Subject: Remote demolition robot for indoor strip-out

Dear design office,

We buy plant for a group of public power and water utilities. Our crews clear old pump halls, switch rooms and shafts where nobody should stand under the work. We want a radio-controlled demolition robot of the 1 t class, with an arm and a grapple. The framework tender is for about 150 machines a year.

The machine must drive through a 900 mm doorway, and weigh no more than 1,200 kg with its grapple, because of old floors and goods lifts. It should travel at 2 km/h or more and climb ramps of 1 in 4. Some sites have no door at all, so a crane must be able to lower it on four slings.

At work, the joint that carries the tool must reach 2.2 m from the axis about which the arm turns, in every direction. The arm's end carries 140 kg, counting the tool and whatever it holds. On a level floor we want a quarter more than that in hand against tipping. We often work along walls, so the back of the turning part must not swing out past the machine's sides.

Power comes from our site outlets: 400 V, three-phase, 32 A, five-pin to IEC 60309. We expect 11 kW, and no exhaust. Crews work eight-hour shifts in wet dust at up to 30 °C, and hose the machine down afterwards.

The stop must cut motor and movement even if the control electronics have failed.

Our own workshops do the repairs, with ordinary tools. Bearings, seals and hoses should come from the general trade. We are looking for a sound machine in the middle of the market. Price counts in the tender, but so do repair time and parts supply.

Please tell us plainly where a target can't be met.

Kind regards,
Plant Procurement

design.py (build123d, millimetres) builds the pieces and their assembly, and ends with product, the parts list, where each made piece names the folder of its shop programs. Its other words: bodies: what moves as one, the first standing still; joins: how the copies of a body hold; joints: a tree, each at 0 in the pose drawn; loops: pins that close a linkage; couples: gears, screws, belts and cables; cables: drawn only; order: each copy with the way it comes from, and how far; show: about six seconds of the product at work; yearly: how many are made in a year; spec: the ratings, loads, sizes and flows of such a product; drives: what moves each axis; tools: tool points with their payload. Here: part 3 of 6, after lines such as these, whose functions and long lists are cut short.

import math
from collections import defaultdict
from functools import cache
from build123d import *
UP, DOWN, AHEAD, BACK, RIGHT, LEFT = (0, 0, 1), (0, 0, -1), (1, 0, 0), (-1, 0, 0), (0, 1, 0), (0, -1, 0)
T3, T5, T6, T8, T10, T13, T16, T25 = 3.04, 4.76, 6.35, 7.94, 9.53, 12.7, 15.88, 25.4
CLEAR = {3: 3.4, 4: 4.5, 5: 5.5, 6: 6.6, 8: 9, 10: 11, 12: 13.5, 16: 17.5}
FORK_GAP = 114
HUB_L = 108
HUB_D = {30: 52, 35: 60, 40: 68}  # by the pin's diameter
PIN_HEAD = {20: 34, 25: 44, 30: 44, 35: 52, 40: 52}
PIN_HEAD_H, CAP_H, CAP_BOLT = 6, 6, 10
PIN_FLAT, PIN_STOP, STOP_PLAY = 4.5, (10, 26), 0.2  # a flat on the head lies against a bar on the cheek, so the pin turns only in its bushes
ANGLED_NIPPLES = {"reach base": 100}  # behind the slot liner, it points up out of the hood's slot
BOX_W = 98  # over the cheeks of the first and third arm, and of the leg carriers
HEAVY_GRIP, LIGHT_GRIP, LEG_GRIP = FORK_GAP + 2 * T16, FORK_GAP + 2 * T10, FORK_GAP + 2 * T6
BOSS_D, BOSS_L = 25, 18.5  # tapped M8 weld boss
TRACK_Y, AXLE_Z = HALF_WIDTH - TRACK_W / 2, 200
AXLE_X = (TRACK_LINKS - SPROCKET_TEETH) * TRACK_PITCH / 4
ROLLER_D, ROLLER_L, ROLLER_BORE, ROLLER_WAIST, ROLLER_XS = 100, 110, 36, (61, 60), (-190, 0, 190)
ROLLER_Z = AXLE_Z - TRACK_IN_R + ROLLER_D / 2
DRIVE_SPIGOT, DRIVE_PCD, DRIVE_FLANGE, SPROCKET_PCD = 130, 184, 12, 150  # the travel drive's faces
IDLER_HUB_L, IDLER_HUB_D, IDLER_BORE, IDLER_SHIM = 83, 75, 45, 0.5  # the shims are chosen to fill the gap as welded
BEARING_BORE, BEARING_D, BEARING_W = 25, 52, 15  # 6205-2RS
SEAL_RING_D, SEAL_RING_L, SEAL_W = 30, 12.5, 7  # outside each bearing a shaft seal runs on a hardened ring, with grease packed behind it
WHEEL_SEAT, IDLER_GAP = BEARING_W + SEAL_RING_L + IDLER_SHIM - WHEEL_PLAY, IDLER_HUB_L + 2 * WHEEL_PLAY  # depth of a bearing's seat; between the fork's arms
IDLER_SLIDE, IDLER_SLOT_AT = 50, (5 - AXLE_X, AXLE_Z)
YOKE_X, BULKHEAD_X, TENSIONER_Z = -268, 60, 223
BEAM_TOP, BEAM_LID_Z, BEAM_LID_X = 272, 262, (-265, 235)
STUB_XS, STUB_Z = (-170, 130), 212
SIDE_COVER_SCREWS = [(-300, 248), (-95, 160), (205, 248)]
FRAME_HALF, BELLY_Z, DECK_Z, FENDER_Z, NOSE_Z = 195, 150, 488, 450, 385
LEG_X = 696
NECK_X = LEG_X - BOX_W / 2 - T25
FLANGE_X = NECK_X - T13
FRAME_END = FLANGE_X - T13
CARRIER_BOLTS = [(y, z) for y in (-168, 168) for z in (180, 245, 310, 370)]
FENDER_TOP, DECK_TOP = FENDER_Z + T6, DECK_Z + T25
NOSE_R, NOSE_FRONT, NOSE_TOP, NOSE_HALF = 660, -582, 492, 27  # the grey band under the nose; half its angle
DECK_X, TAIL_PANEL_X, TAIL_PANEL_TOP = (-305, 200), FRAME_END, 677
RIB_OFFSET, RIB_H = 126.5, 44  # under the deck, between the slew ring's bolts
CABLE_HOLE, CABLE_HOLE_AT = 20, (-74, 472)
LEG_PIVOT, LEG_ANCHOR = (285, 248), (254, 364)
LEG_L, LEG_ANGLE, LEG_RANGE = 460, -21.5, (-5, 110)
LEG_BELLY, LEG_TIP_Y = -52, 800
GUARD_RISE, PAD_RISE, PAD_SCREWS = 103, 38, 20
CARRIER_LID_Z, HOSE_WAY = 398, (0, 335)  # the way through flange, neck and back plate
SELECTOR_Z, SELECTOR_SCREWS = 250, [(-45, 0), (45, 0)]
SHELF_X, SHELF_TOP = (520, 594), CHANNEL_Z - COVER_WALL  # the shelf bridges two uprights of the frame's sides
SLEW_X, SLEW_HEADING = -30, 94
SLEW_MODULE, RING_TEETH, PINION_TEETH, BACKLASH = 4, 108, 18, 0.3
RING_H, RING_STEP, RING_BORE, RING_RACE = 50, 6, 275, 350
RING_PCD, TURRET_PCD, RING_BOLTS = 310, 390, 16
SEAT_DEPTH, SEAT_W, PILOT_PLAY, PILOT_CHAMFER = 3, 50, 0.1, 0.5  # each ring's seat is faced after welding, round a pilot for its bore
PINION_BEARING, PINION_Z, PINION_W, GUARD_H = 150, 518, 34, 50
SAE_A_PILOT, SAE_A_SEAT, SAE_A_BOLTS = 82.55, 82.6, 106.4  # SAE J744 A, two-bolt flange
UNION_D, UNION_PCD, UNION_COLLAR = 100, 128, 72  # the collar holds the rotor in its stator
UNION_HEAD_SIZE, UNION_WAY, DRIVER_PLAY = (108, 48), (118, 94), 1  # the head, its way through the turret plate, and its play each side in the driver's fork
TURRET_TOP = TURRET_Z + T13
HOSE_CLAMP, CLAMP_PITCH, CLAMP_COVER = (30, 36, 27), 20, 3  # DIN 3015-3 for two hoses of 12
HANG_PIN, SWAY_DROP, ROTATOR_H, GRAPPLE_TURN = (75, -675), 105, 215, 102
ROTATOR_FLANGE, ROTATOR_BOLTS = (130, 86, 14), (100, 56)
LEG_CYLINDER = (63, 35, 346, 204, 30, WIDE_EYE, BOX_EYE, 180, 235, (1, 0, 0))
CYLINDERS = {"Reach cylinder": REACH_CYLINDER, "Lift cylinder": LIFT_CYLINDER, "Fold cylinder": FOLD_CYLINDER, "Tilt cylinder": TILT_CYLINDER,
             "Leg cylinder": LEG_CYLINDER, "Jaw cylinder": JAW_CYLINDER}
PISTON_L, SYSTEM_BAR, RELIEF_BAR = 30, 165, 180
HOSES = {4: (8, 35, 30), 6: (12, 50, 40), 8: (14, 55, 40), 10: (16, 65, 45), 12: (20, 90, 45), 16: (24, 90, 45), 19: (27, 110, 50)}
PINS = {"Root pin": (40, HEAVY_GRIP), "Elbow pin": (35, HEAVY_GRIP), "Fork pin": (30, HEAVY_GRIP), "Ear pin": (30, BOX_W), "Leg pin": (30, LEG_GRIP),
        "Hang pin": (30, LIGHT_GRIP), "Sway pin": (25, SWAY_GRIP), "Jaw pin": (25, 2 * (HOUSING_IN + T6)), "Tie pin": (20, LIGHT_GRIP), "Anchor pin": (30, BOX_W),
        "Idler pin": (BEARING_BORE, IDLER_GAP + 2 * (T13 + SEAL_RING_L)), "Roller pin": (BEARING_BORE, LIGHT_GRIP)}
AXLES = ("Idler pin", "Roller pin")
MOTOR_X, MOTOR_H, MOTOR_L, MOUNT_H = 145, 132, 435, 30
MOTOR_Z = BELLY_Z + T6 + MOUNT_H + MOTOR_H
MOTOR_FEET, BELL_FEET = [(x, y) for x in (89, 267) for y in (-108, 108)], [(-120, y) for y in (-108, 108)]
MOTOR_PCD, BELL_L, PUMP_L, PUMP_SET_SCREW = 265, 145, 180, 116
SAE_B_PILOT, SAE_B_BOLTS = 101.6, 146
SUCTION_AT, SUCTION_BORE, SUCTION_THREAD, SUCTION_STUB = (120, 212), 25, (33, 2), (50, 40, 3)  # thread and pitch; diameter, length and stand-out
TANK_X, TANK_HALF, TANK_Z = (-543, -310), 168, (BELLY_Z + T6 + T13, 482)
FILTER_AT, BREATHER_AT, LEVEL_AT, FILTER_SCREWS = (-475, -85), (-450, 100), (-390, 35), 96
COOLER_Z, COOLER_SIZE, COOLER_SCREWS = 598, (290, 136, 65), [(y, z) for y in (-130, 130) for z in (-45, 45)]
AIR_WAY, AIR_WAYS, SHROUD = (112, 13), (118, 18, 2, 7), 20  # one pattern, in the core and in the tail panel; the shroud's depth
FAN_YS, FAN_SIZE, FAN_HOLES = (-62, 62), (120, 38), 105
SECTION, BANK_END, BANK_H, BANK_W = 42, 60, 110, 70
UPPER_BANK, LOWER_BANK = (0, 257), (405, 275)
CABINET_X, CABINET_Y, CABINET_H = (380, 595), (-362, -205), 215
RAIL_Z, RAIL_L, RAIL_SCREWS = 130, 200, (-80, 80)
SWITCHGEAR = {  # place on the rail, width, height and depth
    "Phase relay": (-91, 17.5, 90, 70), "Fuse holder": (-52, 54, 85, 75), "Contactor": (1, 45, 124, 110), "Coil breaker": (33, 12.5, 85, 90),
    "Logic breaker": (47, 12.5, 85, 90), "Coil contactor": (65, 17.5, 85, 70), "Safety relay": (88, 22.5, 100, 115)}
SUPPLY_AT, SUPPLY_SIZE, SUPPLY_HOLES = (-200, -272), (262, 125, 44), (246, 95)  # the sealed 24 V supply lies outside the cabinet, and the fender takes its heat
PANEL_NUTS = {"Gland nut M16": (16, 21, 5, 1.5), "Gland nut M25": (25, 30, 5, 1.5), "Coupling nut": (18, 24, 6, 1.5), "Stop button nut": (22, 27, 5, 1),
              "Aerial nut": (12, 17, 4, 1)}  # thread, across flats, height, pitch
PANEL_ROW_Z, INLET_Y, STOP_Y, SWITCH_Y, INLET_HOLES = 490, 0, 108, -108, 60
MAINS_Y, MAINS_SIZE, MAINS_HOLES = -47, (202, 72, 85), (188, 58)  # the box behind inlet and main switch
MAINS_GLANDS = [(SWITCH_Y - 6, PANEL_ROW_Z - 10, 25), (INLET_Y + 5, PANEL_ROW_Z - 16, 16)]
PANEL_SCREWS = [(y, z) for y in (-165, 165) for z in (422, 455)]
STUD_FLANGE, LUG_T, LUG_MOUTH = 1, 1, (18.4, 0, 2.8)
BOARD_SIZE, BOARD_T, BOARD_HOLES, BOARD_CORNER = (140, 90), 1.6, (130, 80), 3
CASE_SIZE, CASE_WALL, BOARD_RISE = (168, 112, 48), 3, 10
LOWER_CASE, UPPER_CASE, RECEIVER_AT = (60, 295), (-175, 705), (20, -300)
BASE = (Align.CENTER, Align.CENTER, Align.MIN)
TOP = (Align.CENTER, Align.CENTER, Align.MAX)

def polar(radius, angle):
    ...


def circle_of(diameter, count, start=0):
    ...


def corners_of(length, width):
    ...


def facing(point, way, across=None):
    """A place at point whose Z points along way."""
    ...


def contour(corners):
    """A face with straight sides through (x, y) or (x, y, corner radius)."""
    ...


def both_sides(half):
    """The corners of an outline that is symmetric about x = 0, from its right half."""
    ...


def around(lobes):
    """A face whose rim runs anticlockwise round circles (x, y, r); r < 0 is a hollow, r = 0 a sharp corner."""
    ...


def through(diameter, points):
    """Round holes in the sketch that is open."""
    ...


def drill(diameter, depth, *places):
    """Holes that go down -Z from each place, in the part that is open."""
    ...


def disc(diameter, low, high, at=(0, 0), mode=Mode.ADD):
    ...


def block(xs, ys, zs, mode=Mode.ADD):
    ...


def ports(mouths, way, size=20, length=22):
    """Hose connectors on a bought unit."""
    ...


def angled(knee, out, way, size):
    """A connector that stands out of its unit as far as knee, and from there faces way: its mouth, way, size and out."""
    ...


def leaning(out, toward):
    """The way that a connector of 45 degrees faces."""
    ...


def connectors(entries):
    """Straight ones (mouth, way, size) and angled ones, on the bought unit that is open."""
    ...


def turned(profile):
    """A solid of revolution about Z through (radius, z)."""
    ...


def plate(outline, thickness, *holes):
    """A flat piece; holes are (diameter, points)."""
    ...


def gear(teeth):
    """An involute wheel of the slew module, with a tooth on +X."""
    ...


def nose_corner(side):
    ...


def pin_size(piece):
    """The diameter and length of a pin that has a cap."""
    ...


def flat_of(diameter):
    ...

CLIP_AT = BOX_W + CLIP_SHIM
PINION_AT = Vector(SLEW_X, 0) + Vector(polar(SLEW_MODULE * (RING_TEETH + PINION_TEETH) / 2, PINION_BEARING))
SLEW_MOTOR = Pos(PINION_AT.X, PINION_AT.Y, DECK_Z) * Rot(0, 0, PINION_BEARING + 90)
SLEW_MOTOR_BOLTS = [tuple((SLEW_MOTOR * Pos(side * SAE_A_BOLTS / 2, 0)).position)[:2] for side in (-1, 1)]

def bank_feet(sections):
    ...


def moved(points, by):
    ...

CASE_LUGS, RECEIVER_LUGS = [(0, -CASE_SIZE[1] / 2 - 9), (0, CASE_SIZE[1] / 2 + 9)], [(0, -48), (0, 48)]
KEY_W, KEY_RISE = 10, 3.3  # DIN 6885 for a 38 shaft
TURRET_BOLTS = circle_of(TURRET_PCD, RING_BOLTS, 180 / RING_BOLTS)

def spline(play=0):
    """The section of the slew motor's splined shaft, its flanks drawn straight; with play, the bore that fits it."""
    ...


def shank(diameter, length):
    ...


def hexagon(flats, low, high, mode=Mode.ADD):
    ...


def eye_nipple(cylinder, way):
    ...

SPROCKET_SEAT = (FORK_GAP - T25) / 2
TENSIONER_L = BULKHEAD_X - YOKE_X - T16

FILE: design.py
@cache
def make_track_tensioner():
    """Grease cylinder inside a caged recoil spring, along Z."""
    coils = [(r, 22 + 21 * k + z) for k in range(9) for r, z in ((23, 0), (35, 4), (35, 11), (23, 15))]
    with BuildPart() as unit:
        add(turned([(0, 0), (36, 0), (36, 12), (23, 12), *coils, (23, 210), (36, 210), (36, 220), (23, 220),
                    (23, TENSIONER_L - 12), (36, TENSIONER_L - 12), (36, TENSIONER_L), (0, TENSIONER_L)]))
        drill(16, 30, (0, 0, TENSIONER_L), facing((0, 0, 0), DOWN))
    return unit.part


# ---------------------------------------------------------------- power pack; Z is the shaft and points to the pump, Y is up
FOOT_H = 14
TERMINAL_MOUTH = (62, 163, -120)


@cache
def make_motor_stator():
    with BuildPart() as motor:
        disc(300, -14, 0)
        disc(230, 0, 4)
        disc(226, 80 - MOTOR_L, -14)
        with Locations((0, 0, -185)), PolarLocations(119, 24, 7.5):
            Box(18, 4, 280)
        add(turned([(0, -MOTOR_L), (105, -MOTOR_L), (129, 25 - MOTOR_L), (129, 100 - MOTOR_L), (0, 100 - MOTOR_L)]))
        for side in (-1, 1):
            block((side * 50, side * 130), (-MOTOR_H, FOOT_H - MOTOR_H), (-295, -60))
            block((side * 50, side * 75), (-MOTOR_H, -80), (-295, -60))
        with Locations(*[facing((y, FOOT_H - MOTOR_H, -x), RIGHT) for x, y in MOTOR_FEET]):
            Cylinder(14, 24, align=BASE, mode=Mode.SUBTRACT)
            Cylinder(6, FOOT_H, align=TOP, mode=Mode.SUBTRACT)
        block((-50, 50), (105, 182), (-175, -65))
        ports([TERMINAL_MOUTH], AHEAD, 26, 14)
        disc(131, -290, -60, mode=Mode.SUBTRACT)
        disc(40.1, -340, 4, mode=Mode.SUBTRACT)
        drill(14.5, 14, *circle_of(MOTOR_PCD, 4, 45))
    return motor.part


@cache
def make_motor_rotor():
    with BuildPart() as rotor:
        disc(40, -335, 4)
        disc(130, -285, -65)
        disc(38, 4, 80)
        block((0, 22), (-KEY_W / 2, KEY_W / 2), (20, 76))
    return rotor.part


@cache
def make_shaft_coupling():
    with BuildPart() as coupling:
        add(turned([(0, 35), (33, 35), (33, 68), (40, 68), (40, 108), (33, 108), (33, 135), (0, 135)]))
        disc(38, 35, 80, mode=Mode.SUBTRACT)
        block((0, 19 + KEY_RISE), (-KEY_W / 2, KEY_W / 2), (35, 80), Mode.SUBTRACT)
        drill(8, 15, facing((0, 33, 52), RIGHT))
        disc(22.22, 100, 135, mode=Mode.SUBTRACT)
        drill(8, 23, facing((0, 33, PUMP_SET_SCREW), RIGHT))
        block((0, 14.2), (-3.2, 3.2), (100, 135), Mode.SUBTRACT)
    return coupling.part


@cache
def make_bell_housing():
    with BuildPart() as bell:
        add(turned([(115.05, 0), (150, 0), (150, 14), (118, 14), (88, BELL_L - 20), (88, BELL_L), (SAE_B_PILOT / 2 + 0.05, BELL_L), (SAE_B_PILOT / 2 + 0.05, BELL_L - 20),
                    (80, BELL_L - 20), (110, 14), (115.05, 6)]))
        (at_foot, half), web = BELL_FEET[1], 70
        block((-half - 22, half + 22), (-MOTOR_H, FOOT_H - MOTOR_H), (-at_foot - 25, BELL_L))
        block((-web, web), (-MOTOR_H, -54), (BELL_L - 18, BELL_L))
        drill(12, FOOT_H, *[facing((y, FOOT_H - MOTOR_H, -x), RIGHT) for x, y in BELL_FEET])
        drill(12, 14, *[(*p, 14) for p in circle_of(MOTOR_PCD, 4, 45)])
        drill(12, 20, *[(*p, BELL_L) for p in circle_of(SAE_B_BOLTS, 2)])
        drill(16, 30, facing((0, 100, PUMP_SET_SCREW), RIGHT))  # for the key of the coupling's set screw
    return bell.part


PUMP_END = BELL_L + PUMP_L
PUMP_PORTS = {"suction": ((10, SUCTION_AT[1] - MOTOR_Z, BELL_L + 70), BACK, 40), "signal": ((-82, 22, BELL_L + 32), BACK, 14), "case": ((30, 42, PUMP_END + 22), UP, 18),
              "pressure": angled((-78, -30, BELL_L + 70), BACK, leaning(BACK, DOWN), 24), "turret": angled((-40, -48, PUMP_END + 38), UP, RIGHT, 24)}


@cache
def make_pump_housing():
    with BuildPart() as pump:
        disc(SAE_B_PILOT, BELL_L - 9, BELL_L)
        with BuildSketch(Plane.XY.offset(BELL_L)):
            add(around([(SAE_B_BOLTS / 2, 0, 14), (0, 0, 62), (-SAE_B_BOLTS / 2, 0, 14), (0, 0, 62)]))
            through(CLEAR[12], circle_of(SAE_B_BOLTS, 2))
        extrude(amount=14)
        with BuildSketch(Plane.XY.offset(BELL_L + 14)):
            RectangleRounded(120, 130, 22)
        extrude(amount=PUMP_L - 14)
        block((-30, 40), (60, 88), (BELL_L + 105, PUMP_END - 10))  # load-sensing compensator
        x, y, z = PUMP_PORTS["suction"][0]
        block((x + 22, x + 66), (y - 22, -40), (z - 22, z + 22))  # suction elbow
        connectors(PUMP_PORTS.values())
        disc(22.3, BELL_L - 9, BELL_L + 40, mode=Mode.SUBTRACT)
        disc(81, BELL_L + 40, BELL_L + 130, mode=Mode.SUBTRACT)
    return pump.part


@cache
def make_pump_shaft():
    with BuildPart() as shaft:
        disc(22.2, 104, BELL_L + 41)
        disc(80, BELL_L + 41, BELL_L + 129)
        block((0, 14), (-3.175, 3.175), (106, 132))
    return shaft.part


@cache
def make_motor_mount():
    with BuildPart() as buffer:
        disc(50, 0, MOUNT_H)
        disc(10, MOUNT_H, MOUNT_H + 28)
        drill(10, 12, facing((0, 0, 0), DOWN))
    return buffer.part


# ---------------------------------------------------------------- slew ring, slew motor, rotary union
@cache
def make_slew_ring_inner():
    r, top = RING_RACE / 2 - 0.1, RING_H - RING_STEP
    with BuildPart() as ring:
        add(turned([(RING_BORE / 2, 0), (r, 0), (r, 16), (r + 9, 25), (r, 34), (r, top), (RING_BORE / 2, top)]))
        drill(CLEAR[12], top, *[(*p, top) for p in circle_of(RING_PCD, RING_BOLTS)])
        drill(20, 13, *[(*p, top) for p in circle_of(RING_PCD, RING_BOLTS)])
    return ring.part


@cache
def make_slew_ring_outer():
    r = RING_RACE / 2
    with BuildPart() as ring:
        with BuildSketch(Plane.XY.offset(RING_STEP)):
            add(gear(RING_TEETH))
        extrude(amount=RING_H - RING_STEP, dir=UP)
        add(turned([(0, 0), (r, 0), (r, 16), (r + 9, 25), (r, 34), (r, RING_H), (0, RING_H)]), mode=Mode.SUBTRACT)
        drill(12, 26, *[(*p, RING_H) for p in TURRET_BOLTS])
    return ring.part


SLEW_VALVE, SLEW_PORTS = Rot(0, 0, 180 - PINION_BEARING), [(x, 72, -150) for x in (-16, 16)]


@cache
def make_slew_motor_housing():
    """Hangs under z = 0, with its brake and crossover valves."""
    with BuildPart() as motor:
        with BuildSketch():
            add(around([(SAE_A_BOLTS / 2, 0, 12), (0, 0, 50), (-SAE_A_BOLTS / 2, 0, 12), (0, 0, 50)]))
            through(CLEAR[12], circle_of(SAE_A_BOLTS, 2))
        extrude(amount=-16)
        disc(SAE_A_PILOT, 0, 6)
        disc(84, -190, -16)
        with Locations(SLEW_VALVE):
            block((-34, 34), (22, 52), (-185, -115))
            ports(SLEW_PORTS, RIGHT, 18)
        disc(40.1, -100, 6, mode=Mode.SUBTRACT)
    return motor.part


@cache
def make_slew_motor_shaft():
    seat = PINION_Z - DECK_Z
    with BuildPart() as shaft:
        disc(40, -99, seat)
        with BuildSketch(Plane.XY.offset(seat)):
            add(spline())
        extrude(amount=PINION_W - 1, dir=UP)
        drill(10, 22, (0, 0, seat + PINION_W - 1))
    return shaft.part


UNION_PORTS = {"T": (45, 30), "L": (105, 11), "P": (168, 24), "socket": (270, 14)}  # round the stator's neck: bearing and size


def union_port(name):
    way = Vector(polar(1, UNION_PORTS[name][0]))
    return way * 44 + Vector(0, 0, -80), way


@cache
def make_union_stator():
    """Its flange bears on z = 0. The slip ring is in its lower end."""
    with BuildPart() as union:
        disc(UNION_PCD + 20, 0, 12)
        disc(UNION_D - PILOT_PLAY, -45, 40)
        disc(56, -98, -45)
        drill(CLEAR[8], 12, *[(*p, 12) for p in circle_of(UNION_PCD, 4)])
        disc(60.1, -35, 40, mode=Mode.SUBTRACT)
        disc(UNION_COLLAR + 1, -35, -25, mode=Mode.SUBTRACT)
        for name, (_, size) in UNION_PORTS.items():
            mouth, way = union_port(name)
            ports([mouth], way, size, 26)
    return union.part


HEAD_PITCH, HEAD_OUT, PORT_RISE, HEAD_SOCKET = 28, 40, 28, (12, 50)  # pressure, load signal and return lie in a row on each flank; heights above the turret plate


@cache
def make_union_rotor():
    """A shuttle valve in the head passes on the higher of the two load signals."""
    top, (x, y) = TURRET_TOP - DECK_TOP, (size / 2 for size in UNION_HEAD_SIZE)
    with BuildPart() as rotor:
        disc(60, -34, 41)
        disc(UNION_COLLAR, -34.8, -25.2)
        disc(UNION_D - 2, 40.5, 50)
        block((-x, x), (-y, y), (48, top + 44))
        block((HEAD_SOCKET[0] - 12, HEAD_SOCKET[0] + 12), (-y, y), (top, top + HEAD_SOCKET[1] + 8))
        for side in (-1, 1):
            for end, size in ((side, 24), (-side, 27)):
                ports([(end * HEAD_PITCH, side * HEAD_OUT, top + PORT_RISE)], (0, side, 0), size, 20)
            ports([(0, side * HEAD_OUT, top + PORT_RISE)], (0, side, 0), 11, 20)
        ports([(HEAD_SOCKET[0], -HEAD_OUT, top + HEAD_SOCKET[1])], LEFT, 11, 20)  # socket of the slip ring
    return rotor.part


# ---------------------------------------------------------------- valves, filter, cooler
def bank_ports(sections):
    """Connectors on the +Y face: A and B on each section; pressure, tank and the load signal's outlet in the end plates. The travel bank also takes in the arm's signal."""
    knee, mouth, end = BANK_W / 2 + 18, BANK_W / 2 + 22, (sections * SECTION + BANK_END) / 2
    work = {f"{kind}{k}": ((k - (sections - 1) / 2) * SECTION, z) for k in range(sections) for kind, z in (("A", 45), ("B", 85))}
    if sections == 3:
        lean = lambda x, z, toward, size: angled((x, knee, z), RIGHT, leaning(RIGHT, toward), size)
        return ({name: lean(x, z, {"A2": (3, 0, 1), "B2": AHEAD}.get(name, UP), 20) for name, (x, z) in work.items()}
                | {"P": lean(-end - 12, PORT_RISE, AHEAD, 24), "T": lean(end + 13, PORT_RISE, BACK, 27), "L": ((-end, mouth, 60), RIGHT, 11)})
    return ({name: ((x, mouth, z), RIGHT, 20) for name, (x, z) in work.items()}
            | {"P": angled((end + 14, knee, 66), RIGHT, leaning(RIGHT, (1, 0, -3)), 24), "T": angled((end - 14, knee, 94), RIGHT, (-4, 0, 3), 27),
               "L": ((end - 18, mouth, 30), RIGHT, 11), "L in": ((end - 18, mouth, 58), RIGHT, 11)})


def bank_socket(sections):
    return (sections * SECTION / 2 + BANK_END - 10, -BANK_W / 2 - 10, 65)


@cache
def make_valve_bank(sections):
    half, y = sections * SECTION / 2 + BANK_END, BANK_W / 2
    with BuildPart() as bank:
        block((-half, half), (-y + 2, y - 2), (14, BANK_H - 2))
        for side in (-1, 1):
            block((side * (half - BANK_END + 1), side * half), (-y, y), (14, BANK_H))
            block((side * (half - 20), side * (half + 22)), (-23, 23), (0, 14))
        with GridLocations(SECTION, 0, sections, 1):
            block((1 - SECTION / 2, SECTION / 2 - 1), (-y, y), (14, BANK_H))
            with Locations(*[facing((0, -y, z), LEFT) for z in (45, 85)]):  # proportional solenoids
                Cylinder(16, 42, align=BASE)
        block((-half + 10, half - 10), (-y - 20, -y), (58, 72))  # wiring rail, with a socket at each end
        connectors(bank_ports(sections).values())
        drill(CLEAR[8], 14, *[(*p, 14) for p in bank_feet(sections)])
    return bank.part


SELECTOR_FEEDS = [angled((x, 57, 14), RIGHT, UP, 18) for x in (-13, 13)]


def selector_ports(side):
    """Elbows under the block keep a leg's hoses below the sweep of its guard's tail"""
    return [angled((side * 49, -40, z), LEFT, (side, 0, 0), 16) for z in (27, 51)]


@cache
def make_leg_selector():
    """Two 6/2 solenoid valves in one block; it bears on z = 0, Y is up."""
    with BuildPart() as valve:
        block((-58, 58), (-28, 28), (0, 62))
        drill(6, 16, *[facing((*p, 0), DOWN) for p in SELECTOR_SCREWS])
        with Locations(*[facing((x, -28, 31), LEFT) for x in (-22, 22)]):
            Cylinder(17, 32, align=BASE)
        connectors(SELECTOR_FEEDS + selector_ports(-1) + selector_ports(1))
    return valve.part


FILTER_MOUTH = (60, 0, 34)


@cache
def make_return_filter():
    with BuildPart() as unit:
        disc(66, -250, 0)
        with BuildSketch():
            add(around([(0, FILTER_SCREWS / 2, 10), (0, 0, 42), (0, -FILTER_SCREWS / 2, 10), (0, 0, 42)]))
            through(CLEAR[8], circle_of(FILTER_SCREWS, 2, 90))
        extrude(amount=10)
        disc(76, 10, 52)
        hexagon(24, 52, 62)
        ports([FILTER_MOUTH], AHEAD, 30, 28)
    return unit.part


SUCTION_VALVE_L = 72


@cache
def make_suction_valve():
    """It bears on z = 0, and is open; the lever lies on +X."""
    with BuildPart() as valve:
        add(turned([*shank(SUCTION_THREAD[0], 16), (19, 0), (19, 12), (26, 15), (26, 43), (19, 46), (19, SUCTION_VALVE_L), (0, SUCTION_VALVE_L)]))
        hexagon(41, 0, 12)
        hexagon(41, 48, 62)
        block((20, 40), (-6, 6), (23, 35))
        block((40, 44), (-9, 9), (18, 110))
        disc(SUCTION_BORE, -16, SUCTION_VALVE_L, mode=Mode.SUBTRACT)
    return valve.part


@cache
def make_suction_strainer():
    """It bears on z = 0. The mesh round its cage is left off."""
    with BuildPart() as strainer:
        add(turned([*shank(SUCTION_THREAD[0], 16), (19, 0), (19, 12), (32, 12), (32, 120), (0, 120)]))
        hexagon(41, 0, 12)
        disc(SUCTION_BORE, -16, 18, mode=Mode.SUBTRACT)
        disc(60, 18, 116, mode=Mode.SUBTRACT)
        with Locations((0, 0, 67)), PolarLocations(30, 4):
            Box(20, 32, 90, mode=Mode.SUBTRACT)
    return strainer.part


@cache
def make_tank_breather():
    return turned([*shank(16, 10), (14, 0), (14, 12), (24, 14), (24, 44), (20, 48), (0, 48)])


LEAK_OIL_PORTS = [(28, y, 20) for y in (-22, 0, 22)]


@cache
def make_leak_oil_manifold():
    with BuildPart() as manifold:
        add(turned([*shank(16, 10), (12, 0), (12, 8), (0, 8)]))
        block((-12, 12), (-34, 34), (8, 32))
        ports(LEAK_OIL_PORTS, AHEAD, 16, 17)
    return manifold.part


@cache
def make_oil_sensor():
    with BuildPart() as sensor:
        add(turned([(0, -150), (5, -150), (5, -10), (8, -10), (8, 0), (8, 24), (0, 24)]))
        hexagon(24, 0, 10)
    return sensor.part


FAN_SEAT = COOLER_SIZE[2] + SHROUD
COOLER_PORTS = {"turret": angled((165, -5, -35), AHEAD, DOWN, 30), "body": angled((165, 45, -35), AHEAD, DOWN, 27), "outlet": angled((-165, -45, -35), BACK, (0, -1, -1), 30)}
FAN_SCREWS = [p for y in FAN_YS for p in moved(corners_of(FAN_HOLES, FAN_HOLES), (y, 0))[::3]]


@cache
def make_oil_cooler():
    """Bears on z = 0 and lies behind it; air goes through between the tubes, and the shroud spreads it over them all. The fins are left off."""
    width, height, depth = COOLER_SIZE
    with BuildPart() as cooler:
        Box(width, height, depth, align=TOP)
        Box(248, 130, FAN_SEAT, align=TOP)
        block((-120, 120), (-62, 62), (-depth - SHROUD / 2, -depth), Mode.SUBTRACT)
        for y in FAN_YS:
            disc(FAN_SIZE[0] - 4, -FAN_SEAT, -depth, (y, 0), Mode.SUBTRACT)
        with GridLocations(*AIR_WAYS):
            Box(*AIR_WAY, depth, align=TOP, mode=Mode.SUBTRACT)
        drill(6, 14, *COOLER_SCREWS)
        drill(4, SHROUD / 2, *[facing((*p, -FAN_SEAT), DOWN) for p in FAN_SCREWS])
        connectors(COOLER_PORTS.values())
        with Locations(facing((width / 2, -48, -35), AHEAD)):  # the bypass valve's cap
            hexagon(24, 0, 10)
    return cooler.part


@cache
def make_fan():
    size, depth = FAN_SIZE
    with BuildPart() as fan:
        with BuildSketch():
            RectangleRounded(size, size, 6)
            Circle(size / 2 - 2, mode=Mode.SUBTRACT)
            through(CLEAR[4], corners_of(FAN_HOLES, FAN_HOLES))
        extrude(amount=depth)
        disc(50, 0, depth)
        with PolarLocations(0, 2):
            Box(size - 2, 5, 3, align=BASE)
        with Locations((0, 0, 20)), PolarLocations(39, 7):
            Box(32, 30, 1.5, rotation=(40, 0, 0))
    return fan.part


@cache
def make_hose_coupling():
    """Its hexagon bears on z = 0; the nut is on the far side of the bracket."""
    with BuildPart() as coupling:
        add(turned([(0, -T6 - 24), (7.5, -T6 - 24), (7.5, -T6 - 10), (9, -T6 - 10), (9, 8), (13, 8), (13, 34), (11, 36), (11, 70), (0, 70)]))
        hexagon(24, 0, 8)
    return coupling.part


@cache
def make_hose_clamp():
    """Stands on z = 0; the hoses run along X. Its halves and cover plate are drawn as one."""
    length, width, height = HOSE_CLAMP
    with BuildPart() as clamp:
        with BuildSketch(Plane.YZ):
            add(contour(both_sides([(width / 2, 0), (width / 2, height + CLAMP_COVER, 3)])))
            through(HOSES[6][0], both_sides([(CLAMP_PITCH / 2, height / 2)]))
        extrude(amount=length / 2, both=True)
        drill(CLEAR[6], height + CLAMP_COVER, (0, 0, height + CLAMP_COVER))
    return clamp.part


@cache
def make_panel_nut(piece):
    thread, flats, height, _ = PANEL_NUTS[piece]
    with BuildPart() as nut:
        hexagon(flats, 0, height)
        disc(thread, 0, height, mode=Mode.SUBTRACT)
    return nut.part


# ---------------------------------------------------------------- rotator; its pin is at the origin, along X
ROTOR_PORTS, ROTOR_PORTS_TURN = [(48, y, 36 - ROTATOR_H) for y in (-12, 12)], Rot(0, 0, -30)


def rotator_ports(side):
    """Connectors of 45 degrees face up and outward, so that the hoses stand clear of the grapple and bow out past the hang pin's ends"""
    return [angled((x, side * 86, -80), UP, leaning(UP, (0, side, 0)), 16) for x in (26, 50)]


@cache
def make_rotator_stator():
    with BuildPart() as stator:
        add(turned([(0, -40), (52, -40), (72, -55), (72, -122), (66, -128), (48, -128), (48, -140), (30.05, -140), (30.05, -112), (55, -112), (55, -66), (0, -66)]))
        with Locations(Rot(0, 90, 0)):
            Cylinder(27, HUB_D[30] - 2)
        block((1 - HUB_D[30] / 2, HUB_D[30] / 2 - 1), (-27, 27), (-42, 0))
        for side in (-1, 1):
            block((14, 62), (side * 58, side * 98), (-122, -100))
            connectors(rotator_ports(side))
        drill(25.1, 60, facing((30, 0, 0), AHEAD))
        with Locations((0, 0, -55)), PolarLocations(62, 8, 22.5):
            Cylinder(6.5, 18)
    return stator.part


@cache
def make_rotator_rotor():
    with BuildPart() as rotor:
        add(turned([(0, -67), (54.9, -67), (54.9, -111.9), (30, -111.9), (30, -ROTATOR_H), (0, -ROTATOR_H)]))
        with BuildSketch(Plane.XY.offset(-ROTATOR_H)):
            RectangleRounded(*ROTATOR_FLANGE[:2], 12)
            through(CLEAR[10], corners_of(*ROTATOR_BOLTS))
        extrude(amount=ROTATOR_FLANGE[2])
        with Locations(ROTOR_PORTS_TURN):
            ports(ROTOR_PORTS, AHEAD, 14, 24)
    return rotor.part


# ---------------------------------------------------------------- switchgear and electronics
@cache
def make_top_hat_rail():
    """EN 60715, 35 x 7.5."""
    with BuildPart() as rail:
        with BuildSketch(Plane.YZ):
            add(contour(both_sides([(13.5, 0), (13.5, 6.5), (17.5, 6.5), (17.5, 7.5), (12.5, 7.5), (12.5, 1)])))
        extrude(amount=RAIL_L / 2, both=True)
        drill(CLEAR[5], 1, *[(x, 0, 1) for x in RAIL_SCREWS])
    return rail.part


@cache
def make_rail_unit(piece):
    """A device that clips on the rail: terminals on the two shoulders, controls on the nose."""
    _, width, height, depth = SWITCHGEAR[piece]
    with BuildPart() as unit:
        block((-width / 2, width / 2), (-height / 2, height / 2), (4, depth - 25))
        block((-width / 2, width / 2), (-22, 22), (depth - 25, depth))
        block((-width / 2, width / 2), (-17.5, 17.5), (6.5, 7.5), Mode.SUBTRACT)
        block((-width / 2, width / 2), (-17, 17), (4, 6.5), Mode.SUBTRACT)
        drill(6, 6, *[(x, y, depth - 25) for x in ((-width / 3, 0, width / 3) if width > 20 else (0,)) for y in (10 - height / 2, height / 2 - 10)])
    return unit.part


SUPPLY_LEADS = [(SUPPLY_SIZE[0] / 2, y, 24) for y in (5, 28)]  # 400 V in, 24 V out


@cache
def make_power_supply():
    """Potted in a ribbed case, with a flange at each end; it lies on z = 0."""
    length, width, height = SUPPLY_SIZE
    with BuildPart() as supply:
        Box(length, width, CASE_WALL, align=BASE)
        Box(length - 32, width, height, align=BASE)
        with Locations((0, 0, height)), GridLocations(0, 16, 1, 7):
            Box(length, 8, 3, align=TOP, mode=Mode.SUBTRACT)
        drill(CLEAR[4], CASE_WALL, *[(*p, CASE_WALL) for p in corners_of(*SUPPLY_HOLES)])
        ports(SUPPLY_LEADS, AHEAD, 14, 17)
    return supply.part


@cache
def make_cable_gland(thread):
    with BuildPart() as gland:
        add(turned([(0, -11), (thread / 2, -11), (thread / 2, 6), (thread / 2 + 2, 6), (thread / 2 + 2, 20), (thread / 2 - 1, 25), (0, 25)]))
        hexagon(thread + 5, 0, 6)
        disc(thread - 6, -11, 25, mode=Mode.SUBTRACT)
    return gland.part


@cache
def make_mains_inlet():
    """IEC 60309-2, 3P + N + E, 32 A, 6 h: shroud 63.4 outside with its key, pins of 6 and an earth pin of 8 on a circle of 30.3. Its flange bears on z = 0."""
    earth, *poles = circle_of(30.3, 5, 270)
    with BuildPart() as inlet:
        with BuildSketch():
            RectangleRounded(75, 75, 8)
            through(CLEAR[5], corners_of(INLET_HOLES, INLET_HOLES))
        extrude(amount=6)
        disc(63.4, 6, 58)
        with Locations((0, -31.7, 6)):
            Cylinder(3, 52, align=BASE)
        disc(56.5, 12, 58, mode=Mode.SUBTRACT)
        disc(58, -45, 0)
        disc(8, 12, 57, earth)
        for at in poles:
            disc(6, 12, 57, at)
    return inlet.part


@cache
def make_mains_box():
    """Its sealed rim bears on z = 0."""
    length, width, depth = MAINS_SIZE
    with BuildPart() as box:
        with BuildSketch():
            RectangleRounded(length, width, 6)
        extrude(amount=-depth)
        with BuildSketch():
            Rectangle(length - 2 * CASE_WALL, width - 2 * CASE_WALL)
            through(11, corners_of(*MAINS_HOLES))
        extrude(amount=CASE_WALL - depth, mode=Mode.SUBTRACT)
        drill(5, 12, *corners_of(*MAINS_HOLES))
        for y, z, thread in MAINS_GLANDS:
            disc(thread + 0.3, -depth, CASE_WALL - depth, (y - MAINS_Y, z - PANEL_ROW_Z), Mode.SUBTRACT)
    return box.part


@cache
def make_stop_button():
    return turned([(0, -47), (10, -47), (10, -14), (11, -14), (11, 0), (14.75, 0), (14.75, 11), (9, 11), (9, 20), (20, 22), (20, 33), (14, 39), (0, 39)])


@cache
def make_main_switch_handle():
    with BuildPart() as switch:
        add(turned([(0, -14), (11, -14), (11, 0), (24, 0), (24, 6), (19, 6), (19, 14), (0, 14)]))
        block((-5, 5), (-22, 22), (14, 32))
    return switch.part


@cache
def make_main_switch():
    with BuildPart() as contacts:
        block((-26, 26), (-30, 30), (-60, -T5))
        disc(22, -15, -T5, mode=Mode.SUBTRACT)
    return contacts.part


CASE_GLANDS, GLAND_Z, GLAND_L, GLAND_BORE = (-30, 0, 30), 27, 15, 10.5  # a gland's seal closes on one cable of 4 to 10; it is drawn open
LID_SCREWS = corners_of(CASE_SIZE[0] - 12, CASE_SIZE[1] - 12)


@cache
def make_board_case():
    length, width, height = CASE_SIZE
    with BuildPart() as case:
        with BuildSketch():
            RectangleRounded(length, width, 6)
        extrude(amount=height)
        with BuildSketch(Plane.XY.offset(CASE_WALL)):
            Rectangle(length - 2 * CASE_WALL, width - 2 * CASE_WALL)
            through(12, LID_SCREWS)
        extrude(amount=height, mode=Mode.SUBTRACT)
        block((-15, 15), (-width / 2 - 17, width / 2 + 17), (0, CASE_WALL))
        for at in corners_of(*BOARD_HOLES):
            disc(7, 0, BOARD_RISE, at)
        for side in (-1, 1):
            with Locations(*[facing((side * (length / 2 - 1), y, GLAND_Z), (side, 0, 0)) for y in CASE_GLANDS]):
                Cylinder(9, GLAND_L + 1, align=BASE)
            drill(GLAND_BORE, 22, *[facing((side * (length / 2 + GLAND_L), y, GLAND_Z), (side, 0, 0)) for y in CASE_GLANDS])
        drill(3, 8, *[(*p, BOARD_RISE) for p in corners_of(*BOARD_HOLES)])
        drill(4, 12, *[(*p, height) for p in LID_SCREWS])
        drill(CLEAR[4], CASE_WALL, *[(*p, CASE_WALL) for p in CASE_LUGS])
    return case.part


@cache
def make_board_case_lid():
    return plate(RectangleRounded(*CASE_SIZE[:2], 6), CASE_WALL, (CLEAR[4], LID_SCREWS))


@cache
def make_gland_plug():
    r = GLAND_BORE / 2 + 0.1
    return turned([(0, -14), (r - 1, -14), (r, -12), (r, 0), (7, 0), (7, 2), (0, 2)])


RECEIVER_SOCKETS = [(72, y, GLAND_Z) for y in (-25, 5)]


@cache
def make_radio_receiver():
    with BuildPart() as receiver:
        with BuildSketch():
            RectangleRounded(120, 78, 8)
        extrude(amount=42)
        block((-15, 15), (-56, 56), (0, CASE_WALL))
        drill(CLEAR[4], CASE_WALL, *[(*p, CASE_WALL) for p in RECEIVER_LUGS])
        ports(RECEIVER_SOCKETS, AHEAD, 14, 14)
    return receiver.part


@cache
def make_aerial():
    return turned([(0, -16), (6, -16), (6, 0), (32, 0), (32, 5), (24, 13), (0, 15)])


# ---------------------------------------------------------------- where the pieces go
PLACES, BODIES = defaultdict(list), defaultdict(list)
JOINS, JOINTS, LOOPS, COUPLES, DRIVES, ORDER = [], [], [], [], [], []
SEATS = {}  # by the pin's name: its piece, its place and the body of its fork
X, Y, Z = Vector(AHEAD), Vector(RIGHT), Vector(UP)
UPRIGHT, LEVEL, OVER = Rot(90, 0, 0), Rot(-90, 0, 0), Rot(180, 0, 0)


def listed(vector):
    return [round(value, 4) + 0 for value in vector]


def at(place, point=(0, 0, 0)):
    return (place * Pos(*point)).position


def along(place, way=UP):
    return at(place, way) - place.position


def aimed(point, angle):
    return Pos(*point) * Rot(0, 0, angle)


def link_from(start, end):
    """The frame of a link in the XY plane that runs from one place to another."""
    run = end.position - start.position
    return Pos(start.position) * Rot(0, 0, math.degrees(math.atan2(run.Y, run.X)))

class Group:
    """Pieces that are put together aside. Places are given in the group's frame, and so are the moves that take a piece out again."""

    def __init__(self, name, body="frame", frame=Location()):
        self.name, self.body, self.frame, self.steps = name, body, frame, []

    def within(self, frame, body):
        """The same group, worked on in another frame."""
        view = Group(self.name, body, self.frame * frame)
        view.steps = self.steps
        return view

    def add(self, piece, place=Location(), body=None):
        PLACES[piece].append(self.frame * place)
        copy = f"{piece}-{len(PLACES[piece])}"
        BODIES[body or self.body].append(copy)
        return copy

    def step(self, copies, *moves, **how):
        moves = [along(self.frame, Vector(move)) for move in moves]
        if len(moves) == 1:
            how |= {"from": listed(moves[0].normalized()), "travel": round(moves[0].length)}
        elif moves:
            how["path"] = [listed(move) for move in moves]
        self.steps.append({"put": copies, **how})

    def put(self, piece, place=Location(), *moves, body=None, **joins):
        """joins: weld, press, clamp, snap, crimp or glue, each with the copies that it is joined to."""
        copy = self.add(piece, place, body)
        self.step([copy], *moves)
        JOINS.extend([copy, other, how] for how, others in joins.items() for other in others)
        return copy

    def fit(self, piece, places, travel=60, body=None, then=()):
        """Screws, nuts and the like, each down its own axis."""
        by_way = defaultdict(list)
        for place in places:
            by_way[tuple(listed(along(place)))].append(self.add(piece, place, body))
        for way, copies in by_way.items():
            self.step(copies, Vector(way) * travel, *then)
        return [copy for copies in by_way.values() for copy in copies]

    def take(self, group, *moves):
        ORDER.append({"group": group.name, "steps": group.steps})
        self.step(["@" + group.name], *moves)

    def bushes(self, hub, place, pin=30, length=HUB_L):
        for end in (place, place * OVER):
            self.put(f"Bush {pin}", end * Pos(0, 0, length / 2), along(end) * 60, press=[hub])

    def earth(self, host, place):
        """A stud on bare metal, with the lug of an earth wire; the wire leaves along X."""
        self.put("Earth stud", place, along(place) * 20, weld=[host])
        self.fit("Earth lug", [place * Pos(0, 0, STUD_FLANGE)], 20)
        self.fit("Lock nut M6", [place * Pos(0, 0, STUD_FLANGE + LUG_T)], 20)

    def pin(self, piece, place, body=None, greased_from=None, then=()):
        """A pin with its cap and bolt, and a nipple if it has a greaseway; the head is on +Z. greased_from: the bearing of an angled nipple; then: the bolt's further way."""
        (diameter, grip), (_, length) = PINS[piece], pin_size(piece)
        cap = {34: "Small pin cap", 44: "Pin cap", 52: "Large pin cap"}[PIN_HEAD[diameter]]
        head, tail = place * Pos(0, 0, grip / 2), place * OVER * Pos(0, 0, max(length, grip) - grip / 2)
        self.put(piece, head, along(head) * (grip + 20), body=body)
        if greased_from:
            self.fit("Angled nipple", [head * aimed((0, 0, PIN_HEAD_H), greased_from)], 20, body)
        elif piece not in (*AXLES, "Tie pin"):
            self.fit("Grease nipple", [head * Pos(0, 0, PIN_HEAD_H)], 20, body)
        self.fit(cap, [tail], 20, body)
        self.fit("Bolt M10x20", [tail * Pos(0, 0, CAP_H)], 22 if then else 25, body, then)

    def stop(self, name, piece, place, cheek, bar="Pin stop"):
        """The bar that keeps a pin from turning. It is welded to the cheek on +Z, and X of place points to it."""
        diameter, grip = PINS[piece]
        self.put(bar, place * Pos(flat_of(diameter) + STOP_PLAY, 0, grip / 2), along(place) * 30, weld=[cheek])
        SEATS[name] = piece, self.frame * place, self.body

    def pins(self, *names):
        """Pins in their forks, each with its flat at its stop."""
        for name in names:
            piece, place, body = SEATS[name]
            self.pin(piece, self.frame.inverse() * place, body, ANGLED_NIPPLES.get(name))


def hinge(name, on, place, span=None, moves=None, **more):
    JOINTS.append({"name": name, "type": "hinge", "on": on, "moves": moves or name, "at": listed(place.position), "axis": listed(along(place)),
                   **({"range": list(span)} if span else {}), **more})


def loop(first, second, place):
    LOOPS.append({"between": [first, second], "at": listed(place.position), "axis": listed(along(place))})


def drive(joint, by, rated, speed, **more):
    """The peak is reached at the relief valves' setting. A cylinder's brake is its counterbalance valve, and its torque falls off toward the ends of its stroke."""
    DRIVES.append({"joint": joint, "by": by, "rated": rated, "peak": round(rated * RELIEF_BAR / SYSTEM_BAR), "speed": speed, "brake": True} | more)


def cylinder(group, kind, name, base, eye, on, to, *moves, roll=0):
    """Puts a cylinder between two pins in the group's XY plane; gives its two copies and the places of barrel and rod."""
    closed, stroke = CYLINDERS[kind][2:4]
    length = (eye.position - base.position).length
    barrel = link_from(base, eye) * Rot(roll, 0, 0)
    rod = barrel * Pos(length, 0)
    copies = [group.add(f"{kind} barrel", barrel, f"{name} barrel"), group.add(f"{kind} rod", rod, f"{name} rod")]
    group.step(copies, *moves)
    hinge(f"{name} barrel", on, group.frame * base)
    JOINTS.append({"name": f"{name} rod", "type": "slide", "on": f"{name} barrel", "moves": f"{name} rod", "at": listed(at(group.frame * rod)),
                   "axis": listed(along(group.frame * rod, AHEAD)), "range": [round(closed - length, 1), round(closed + stroke - length, 1)]})
    loop(f"{name} rod", to, group.frame * eye)
    return copies, barrel, rod


def on_points(points, z=0, place=Location()):
    return [place * Pos(*point, z) for point in points]


def pair(gap, thickness):
    """Two plates, one on each side of z = 0, and the way each comes from."""
    return [(Pos(0, 0, gap / 2), Z * 120), (Pos(0, 0, -gap / 2 - thickness), Z * -120)]


robot = Group("robot")


# ---------------------------------------------------------------- lower frame
FRAME_EARTH = facing((430, T8 - FRAME_HALF, 445), RIGHT, AHEAD)


def beam_frame(side):
    """On a track's middle plane: X along the body, Y up, Z to the left."""
    return Pos(0, side * TRACK_Y) * UPRIGHT


def weld_frame():
    tub = Group("frame weldment")
    belly = tub.put("Belly plate", Pos(0, 0, BELLY_Z))
    sides = {s: tub.put("Frame side", Pos(0, s * (FRAME_HALF - T8 / 2) + T8 / 2) * UPRIGHT, Y * s * 60, weld=[belly]) for s in (-1, 1)}
    posts = {}
    for end in (-1, 1):
        for s in (-1, 1):
            place = facing((end * (FRAME_END + T13 / 2), s * CARRIER_BOLTS[-1][0], 0), (s, 0, 0), (0, s, 0)) * Pos(0, 0, -T13 / 2)
            posts[end, s] = tub.put("Frame post", place, X * end * 60, weld=[sides[s], belly])
    for s, fender in ((-1, "Left fender"), (1, "Right fender")):
        tub.put("Panel lug", facing((TAIL_PANEL_X - T10 / 2, s * PANEL_SCREWS[-1][0], 0), (s, 0, 0), (0, s, 0)) * Pos(0, 0, -T10 / 2), Z * 150, weld=[sides[s], posts[1, s]])
        beam = beam_frame(s)
        stubs = [tub.put("Beam stub", facing((x, s * FRAME_HALF, STUB_Z), (0, s, 0), AHEAD), Y * s * 60, weld=[sides[s]]) for x in STUB_XS]
        stubs.append(tub.put("Drive tube", facing((AXLE_X, s * FRAME_HALF, AXLE_Z), (0, s, 0)), Y * s * 60, weld=[sides[s]]))
        inner = tub.put("Inner beam plate", beam * Pos(0, 0, s * (FORK_GAP + T10) / 2 - T10 / 2), Y * s * 60, weld=stubs)
        lid = tub.put("Beam lid", Pos(0, s * TRACK_Y, BEAM_LID_Z), Y * s * 150, weld=[inner])
        bulkhead = tub.put("Beam bulkhead", Plane.YZ.offset(BULKHEAD_X).location * Pos(s * TRACK_Y, 0), Y * s * 150, weld=[inner, lid])
        outer = tub.put("Outer beam plate", beam * Pos(0, 0, -s * (FORK_GAP + T10) / 2 - T10 / 2), Y * s * 60, weld=[lid, bulkhead])
        for x, z in SIDE_COVER_SCREWS:
            tub.put("Weld boss", facing((x, s * (TRACK_Y + FORK_GAP / 2 + T10), z), (0, s, 0)), Y * s * 40, weld=[outer])
        outside = Rot(90 + 90 * s, 0, 0) * Pos(flat_of(BEARING_BORE) + STOP_PLAY, 0, LIGHT_GRIP / 2)
        for bar, point in (("Idler pin stop", IDLER_SLOT_AT), *[("Roller pin stop", (x, ROLLER_Z)) for x in ROLLER_XS]):
            tub.put(bar, beam * aimed(point, 90) * outside, Y * s * 30, weld=[outer])
        tub.put(fender, Location(), Y * s * 250, weld=[sides[s]])
    ribs = [tub.put("Deck rib", Plane.YZ.offset(SLEW_X + end * RIB_OFFSET - T16 / 2).location, Z * 100, weld=sides.values()) for end in (-1, 1)]
    deck = tub.put("Slew deck", Pos(0, 0, DECK_Z), Z * 60, weld=[*sides.values(), *ribs])
    tub.put("Pinion guard", Pos(PINION_AT.X, PINION_AT.Y, DECK_TOP + GUARD_H / 2) * Rot(0, 0, PINION_BEARING), Z * 60, weld=[deck])
    tub.put("Bow shelf", Pos(0, 0, SHELF_TOP - T10), Z * 60, weld=sides.values())
    band = tub.put("Nose band", facing((NOSE_FRONT + T5, 0, 0), BACK, LEFT), Z * 200, weld=sides.values())
    for s in (-1, 1):
        tub.put("Nose ear", nose_corner(s) * UPRIGHT * Pos(0, 0, -T13 / 2), Z * 60, weld=[band])
    tub.earth(sides[-1], FRAME_EARTH)
    tub.put("Grommet", Pos(0, FRAME_HALF) * UPRIGHT * Pos(*CABLE_HOLE_AT), Y * 30)
    robot.take(tub)


def travel_drive(side):
    return facing((AXLE_X, side * (TRACK_Y - FORK_GAP / 2), AXLE_Z), (0, side, 0), (-side, 0, 0))


def fit_wheel(wheel, hub, length, spacer, way):
    """An idler or a roller, on two sealed bearings behind shaft seals. Sleeve, inner rings, seal rings and shims fill its fork."""
    floor = length / 2 - WHEEL_SEAT
    for end in (Location(), OVER):
        seat = end * Pos(0, 0, floor)
        rings = [wheel.add("Bearing outer ring", seat), wheel.add("Bearing inner ring", seat, "frame")]
        wheel.step(rings, along(end) * 40)
        JOINS.append([rings[0], hub, "press"])
        wheel.put("Wheel seal", end * Pos(0, 0, length / 2 - 0.5), along(end) * 20, press=[hub])
        wheel.put("Seal ring", seat * Pos(0, 0, BEARING_W), along(end) * 20, body="frame")
        if end != OVER:
            wheel.put(spacer, Pos(0, 0, -floor), Z * -(length + 25), body="frame")
    robot.take(wheel, way)
    for end in (Location(), OVER):
        robot.put("Idler shim", wheel.frame * end * Pos(0, 0, floor + BEARING_W + SEAL_RING_L), way)


def fit_track(side, name):
    beam, out = beam_frame(side), Y * side
    outward = Rot(90 + 90 * side, 0, 0)
    axle, track, belt = Pos(-AXLE_X, AXLE_Z), f"{name} track", f"Rubber track-{len(PLACES['Rubber track']) + 1}"

    # The fork slides 20 out and 30 back in the beam, set by grease and backed by the recoil spring; here it stands at its setting
    fork = Group(f"{name} idler fork", frame=beam)
    yoke = fork.put("Idler yoke", facing((YOKE_X, 0, 0), AHEAD, DOWN))
    for place, way in pair(IDLER_GAP, T13):
        fork.put("Idler fork arm", place, way, weld=[yoke])
    fork.put("Track tensioner", facing((YOKE_X + T16, TENSIONER_Z, 0), AHEAD), X * 60)
    fork.fit("Bolt M16x40", [facing((YOKE_X, TENSIONER_Z, 0), BACK)], 200)
    robot.take(fork, X * -700)
    robot.fit("Bolt M16x40", [beam * facing((BULKHEAD_X + T13, TENSIONER_Z, 0), AHEAD)])

    idler = Group(f"{name} idler wheel", f"{name} idler", beam * axle)
    hub = idler.put("Idler hub")
    wheel = idler.put("Idler disc", Pos(0, 0, -T25 / 2), Z * 90, weld=[hub])
    fit_wheel(idler, hub, IDLER_HUB_L, "Idler sleeve", X * -300)
    # Two more rings reach through the beam's slots, so that the pin clamps the fork and leaves it free to slide
    robot.fit("Seal ring", [idler.frame * end * Pos(0, 0, IDLER_GAP / 2 + T13) for end in (Location(), OVER)], 20, then=[X * -200])
    robot.pin("Idler pin", idler.frame * Rot(0, 0, 90) * outward, then=[Z * -150])
    wheels = {idler.body: (wheel, axle)}

    for k, x in enumerate(ROLLER_XS, 1):
        roller = Group(f"{name} roller {k}", f"{name} roller {k}", beam * Pos(x, ROLLER_Z))
        shell = roller.put("Roller")
        fit_wheel(roller, shell, ROLLER_L, "Roller sleeve", Z * -120)
        robot.pin("Roller pin", roller.frame * Rot(0, 0, 90) * outward)
        wheels[roller.body] = (shell, Pos(x, ROLLER_Z))

    seat = travel_drive(side)
    unit = [robot.add("Travel drive housing", seat), robot.add("Travel drive hub", seat, track)]
    robot.step(unit, out * 260)
    robot.fit("Cap screw M10x25", on_points(circle_of(DRIVE_PCD, 6), DRIVE_FLANGE, seat), 180)
    toothed = facing(at(seat, (0, 0, SPROCKET_SEAT)), out, AHEAD)
    sprocket = robot.put("Sprocket", toothed, out * 120, body=track)
    robot.fit("Cap screw M10x40", on_points(circle_of(SPROCKET_PCD, 8), T25, toothed), 110, track)
    robot.step([robot.add("Rubber track", beam * Pos(0, AXLE_Z))], in_place="wound")
    face = FORK_GAP / 2 + T10 + BOSS_L
    robot.put(f"{name.title()} track cover", beam * Pos(0, 0, -side * face), out * 60)
    robot.fit("Button screw M8x16", [beam * Pos(*p) * outward * Pos(0, 0, face + T3) for p in SIDE_COVER_SCREWS], 30)

    hinge(track, "frame", beam * Pos(AXLE_X, AXLE_Z))
    drive(track, unit, 800, 318)
    for body, (copy, place) in wheels.items():
        hinge(body, "frame", beam * place)
        COUPLES.append({"follows": body, "drive": track, "between": [copy, sprocket], "belt": belt})


# ---------------------------------------------------------------- legs
BARRELS = {}  # by the cylinder's name: its kind and its barrel's place
SELECTOR = facing((BOX_W / 2 - T10, 0, SELECTOR_Z), BACK, LEFT)


def carrier_frame(end):
    """At the foot of a leg carrier; X points away from the body."""
    return Pos(end * LEG_X, 0) * Rot(0, 0, 90 - 90 * end)


def leg_plane(side):
    """On a carrier: X out along the leg's side, Y up."""
    return Rot(0, 0, 90 - 90 * side) * Plane.YZ.location


def leg_name(end, side):
    return f"{'rear' if end > 0 else 'front'} {'right' if side * end > 0 else 'left'} leg"


def fit_leg(carrier, face, end, side):
    name, plane = leg_name(end, side), leg_plane(side)
    link = Pos(*LEG_PIVOT) * Rot(0, 0, LEG_ANGLE)
    leg = Group(name, name, carrier.frame * plane * link)
    left = leg.put("Left leg half")
    belly = leg.put("Leg belly", Pos(0, LEG_BELLY) * LEVEL, Y * -60, weld=[left])
    right = leg.put("Right leg half", Location(), Z * -120, weld=[left, belly])
    leg.put("Foot", link.inverse() * LEVEL, along(link.inverse(), LEFT) * 60, weld=[left, right])

    foot, anchor = Pos(LEG_L, 0), link.inverse() * Pos(*LEG_ANCHOR)
    outward = Rot(90 - 90 * side, 0, 0)
    leg.stop(f"{name} pivot", "Leg pin", outward, left if side > 0 else right)
    leg.stop(f"{name} foot", "Leg pin", aimed((LEG_L, 0), 180) * outward, left if side > 0 else right)
    ram, barrel, rod = cylinder(leg, "Leg cylinder", name, foot, anchor, name, "frame", along(link_from(foot, anchor), AHEAD) * 600, roll=180)
    leg.pins(f"{name} foot")

    eye = plane * aimed(LEG_ANCHOR, 180) * outward
    carrier.stop(f"{name} anchor", "Anchor pin", eye, face, "Carrier pin stop")
    carrier.take(leg, along(plane, AHEAD) * 200)
    carrier.pins(f"{name} pivot")
    head = eye * Pos(0, 0, BOX_W / 2)
    pin = carrier.fit("Anchor pin", [head], 120)
    carrier.put("Anchor shim", head * OVER * Pos(0, 0, BOX_W), X * -20)
    carrier.put("Circlip", head * OVER * Pos(0, 0, CLIP_AT), X * -20, snap=pin)
    fitted = carrier.within(plane * link, f"{name} rod")
    fitted.fit("Grease nipple", [rod * eye_nipple(LEG_CYLINDER, AHEAD)], 20)
    fit_guard(fitted, "Leg guard", rod, GUARD_RISE, T5, "Button screw M8x80")

    hinge(name, "frame", leg.frame, LEG_RANGE)
    drive(name, ram, 4000, 30)
    BARRELS[name] = LEG_CYLINDER, leg.frame * barrel


def fit_guard(group, piece, rod, rise, thickness, screw):
    """A guard on the pad of a rod's eye."""
    top, screws = rod * LEVEL, [(0, -PAD_SCREWS), (0, PAD_SCREWS)]
    if rise > PAD_RISE:
        group.fit("Guard post", on_points(screws, PAD_RISE, top), 100)
    group.fit(piece, [top * Pos(0, 0, rise)], 200)
    group.fit(screw, on_points(screws, rise + thickness, top), 100)


def fit_carrier(end):
    carrier = Group(f"{'rear' if end > 0 else 'front'} leg carrier", frame=carrier_frame(end))
    across = lambda x: Plane.YZ.offset(x).location
    flange = carrier.put("Carrier flange", across(FLANGE_X - LEG_X))
    neck = carrier.put("Carrier neck", across(NECK_X - LEG_X), X * 60, weld=[flange])
    back = carrier.put("Carrier back", across(-BOX_W / 2), X * 60, weld=[neck])
    lid = carrier.put("Carrier lid", Pos(0, 0, CARRIER_LID_Z) * Rot(0, 0, 90), X * 120, weld=[back])
    face = carrier.put("Carrier face", across(BOX_W / 2 - T10), X * 60, weld=[lid])
    for side in (-1, 1):
        pivot = leg_plane(side) * Pos(*LEG_PIVOT)
        carrier.bushes(carrier.put("Hub", pivot * Pos(0, 0, -HUB_L / 2), X * 140, weld=[back, face]), pivot)
    carrier.put("Leg selector", SELECTOR, Z * -180)
    carrier.fit("Button screw M6x20", on_points(SELECTOR_SCREWS, T10, SELECTOR * OVER), 30)
    for side in (-1, 1):
        fit_leg(carrier, face, end, side)
    robot.take(carrier, X * end * 150)
    robot.fit("Cap screw M12x25", [facing((end * FRAME_END, y, z), (-end, 0, 0)) for y, z in CARRIER_BOLTS], 115, then=[Z * 550])


# ---------------------------------------------------------------- inside the body
POWER = facing((MOTOR_X, 0, MOTOR_Z), BACK, LEFT)
UNION = Pos(SLEW_X, 0, DECK_TOP)
TURRET = Pos(SLEW_X, 0) * Rot(0, 0, SLEW_HEADING)
PANEL = Plane.YZ.offset(TAIL_PANEL_X).location
COOLER = PANEL * Pos(0, COOLER_Z)
BODY_BANK = Pos(*LOWER_BANK, FENDER_TOP) * Rot(0, 0, 180)
BODY_CASE, RECEIVER, SUPPLY = (Pos(*point, FENDER_TOP) for point in (LOWER_CASE, RECEIVER_AT, SUPPLY_AT))
RAIL = Pos(sum(CABINET_X) / 2, CABINET_Y[1] - T3, FENDER_TOP + RAIL_Z) * UPRIGHT
PANEL_EARTH, CABINET_EARTH = Pos(-55, 508) * OVER * Rot(0, 0, 90), Pos(460, -340, T3)
SUCTION = facing((TANK_X[1] + SUCTION_STUB[2], *SUCTION_AT), AHEAD, LEFT)


def fit_slew_motor():
    """A gap of the pinion meets a tooth of the ring."""
    phase = Rot(0, 0, 90 + 180 / PINION_TEETH + (PINION_BEARING - SLEW_HEADING) * RING_TEETH / PINION_TEETH)
    unit = [robot.add("Slew motor housing", SLEW_MOTOR), robot.add("Slew motor shaft", SLEW_MOTOR * phase, "slew pinion")]
    robot.step(unit, Z * -115, Vector(60, -PINION_AT.Y), X * 950)
    robot.fit("Cap screw M12x30", [facing((*p, DECK_Z - 16), DOWN) for p in SLEW_MOTOR_BOLTS], 230, then=[Y * -PINION_AT.Y, X * 950])
    seat = SLEW_MOTOR * phase * Pos(0, 0, PINION_Z - DECK_Z)
    pinion = robot.put("Slew pinion", seat, Z * 60, body="slew pinion")
    robot.fit("Pin cap", [seat * Pos(0, 0, PINION_W)], 20, "slew pinion")
    robot.fit("Bolt M10x20", [seat * Pos(0, 0, PINION_W + CAP_H)], 30, "slew pinion")
    hinge("slew pinion", "frame", seat)
    COUPLES.append({"follows": "slew pinion", "drive": "slew", "ratio": -RING_TEETH / PINION_TEETH, "between": [pinion, "Slew ring outer-1"]})
    drive("slew", unit, 1800, 36)


def fit_power_pack():
    pack = Group("power pack", frame=POWER)
    motor = [pack.add("Motor stator"), pack.add("Motor rotor", body="pump drive")]
    pack.step(motor)
    pack.put("Shaft coupling", Location(), Z * 80, body="pump drive")
    pack.fit("Set screw M8x12", [facing((0, 31, 52), RIGHT)], 160, "pump drive")
    pack.put("Bell housing", Location(), Z * 160)
    for point in circle_of(MOTOR_PCD, 4, 45):
        pack.put("Bolt M12x30", Pos(*point, -14) * OVER, Z * -32, Vector(point))
    pack.step([pack.add("Pump housing"), pack.add("Pump shaft", body="pump drive")], Z * 80)
    pack.fit("Cap screw M12x30", on_points(circle_of(SAE_B_BOLTS, 2), BELL_L + 14), 260)
    pack.fit("Set screw M8x12", [facing((0, 23.1, PUMP_SET_SCREW), RIGHT)], 160, "pump drive")
    feet = [facing((y, -MOTOR_H, -x), RIGHT) for x, y in MOTOR_FEET + BELL_FEET]
    for foot in feet:
        pack.put("Motor mount", foot * Pos(0, 0, -MOUNT_H), Y * -50)
        pack.put("Lock nut M10", foot * Pos(0, 0, FOOT_H), Y * 20, X * math.copysign(80, foot.position.X))
    robot.take(pack, X * 850)
    robot.fit("Button screw M10x16", [facing((MOTOR_X + x, y, BELLY_Z), DOWN) for x, y in MOTOR_FEET + BELL_FEET], 30)
    hinge("pump drive", "frame", POWER)
    DRIVES.append({"joint": "pump drive", "by": motor, "rated": 72, "peak": 180, "speed": 8760, "brake": False})
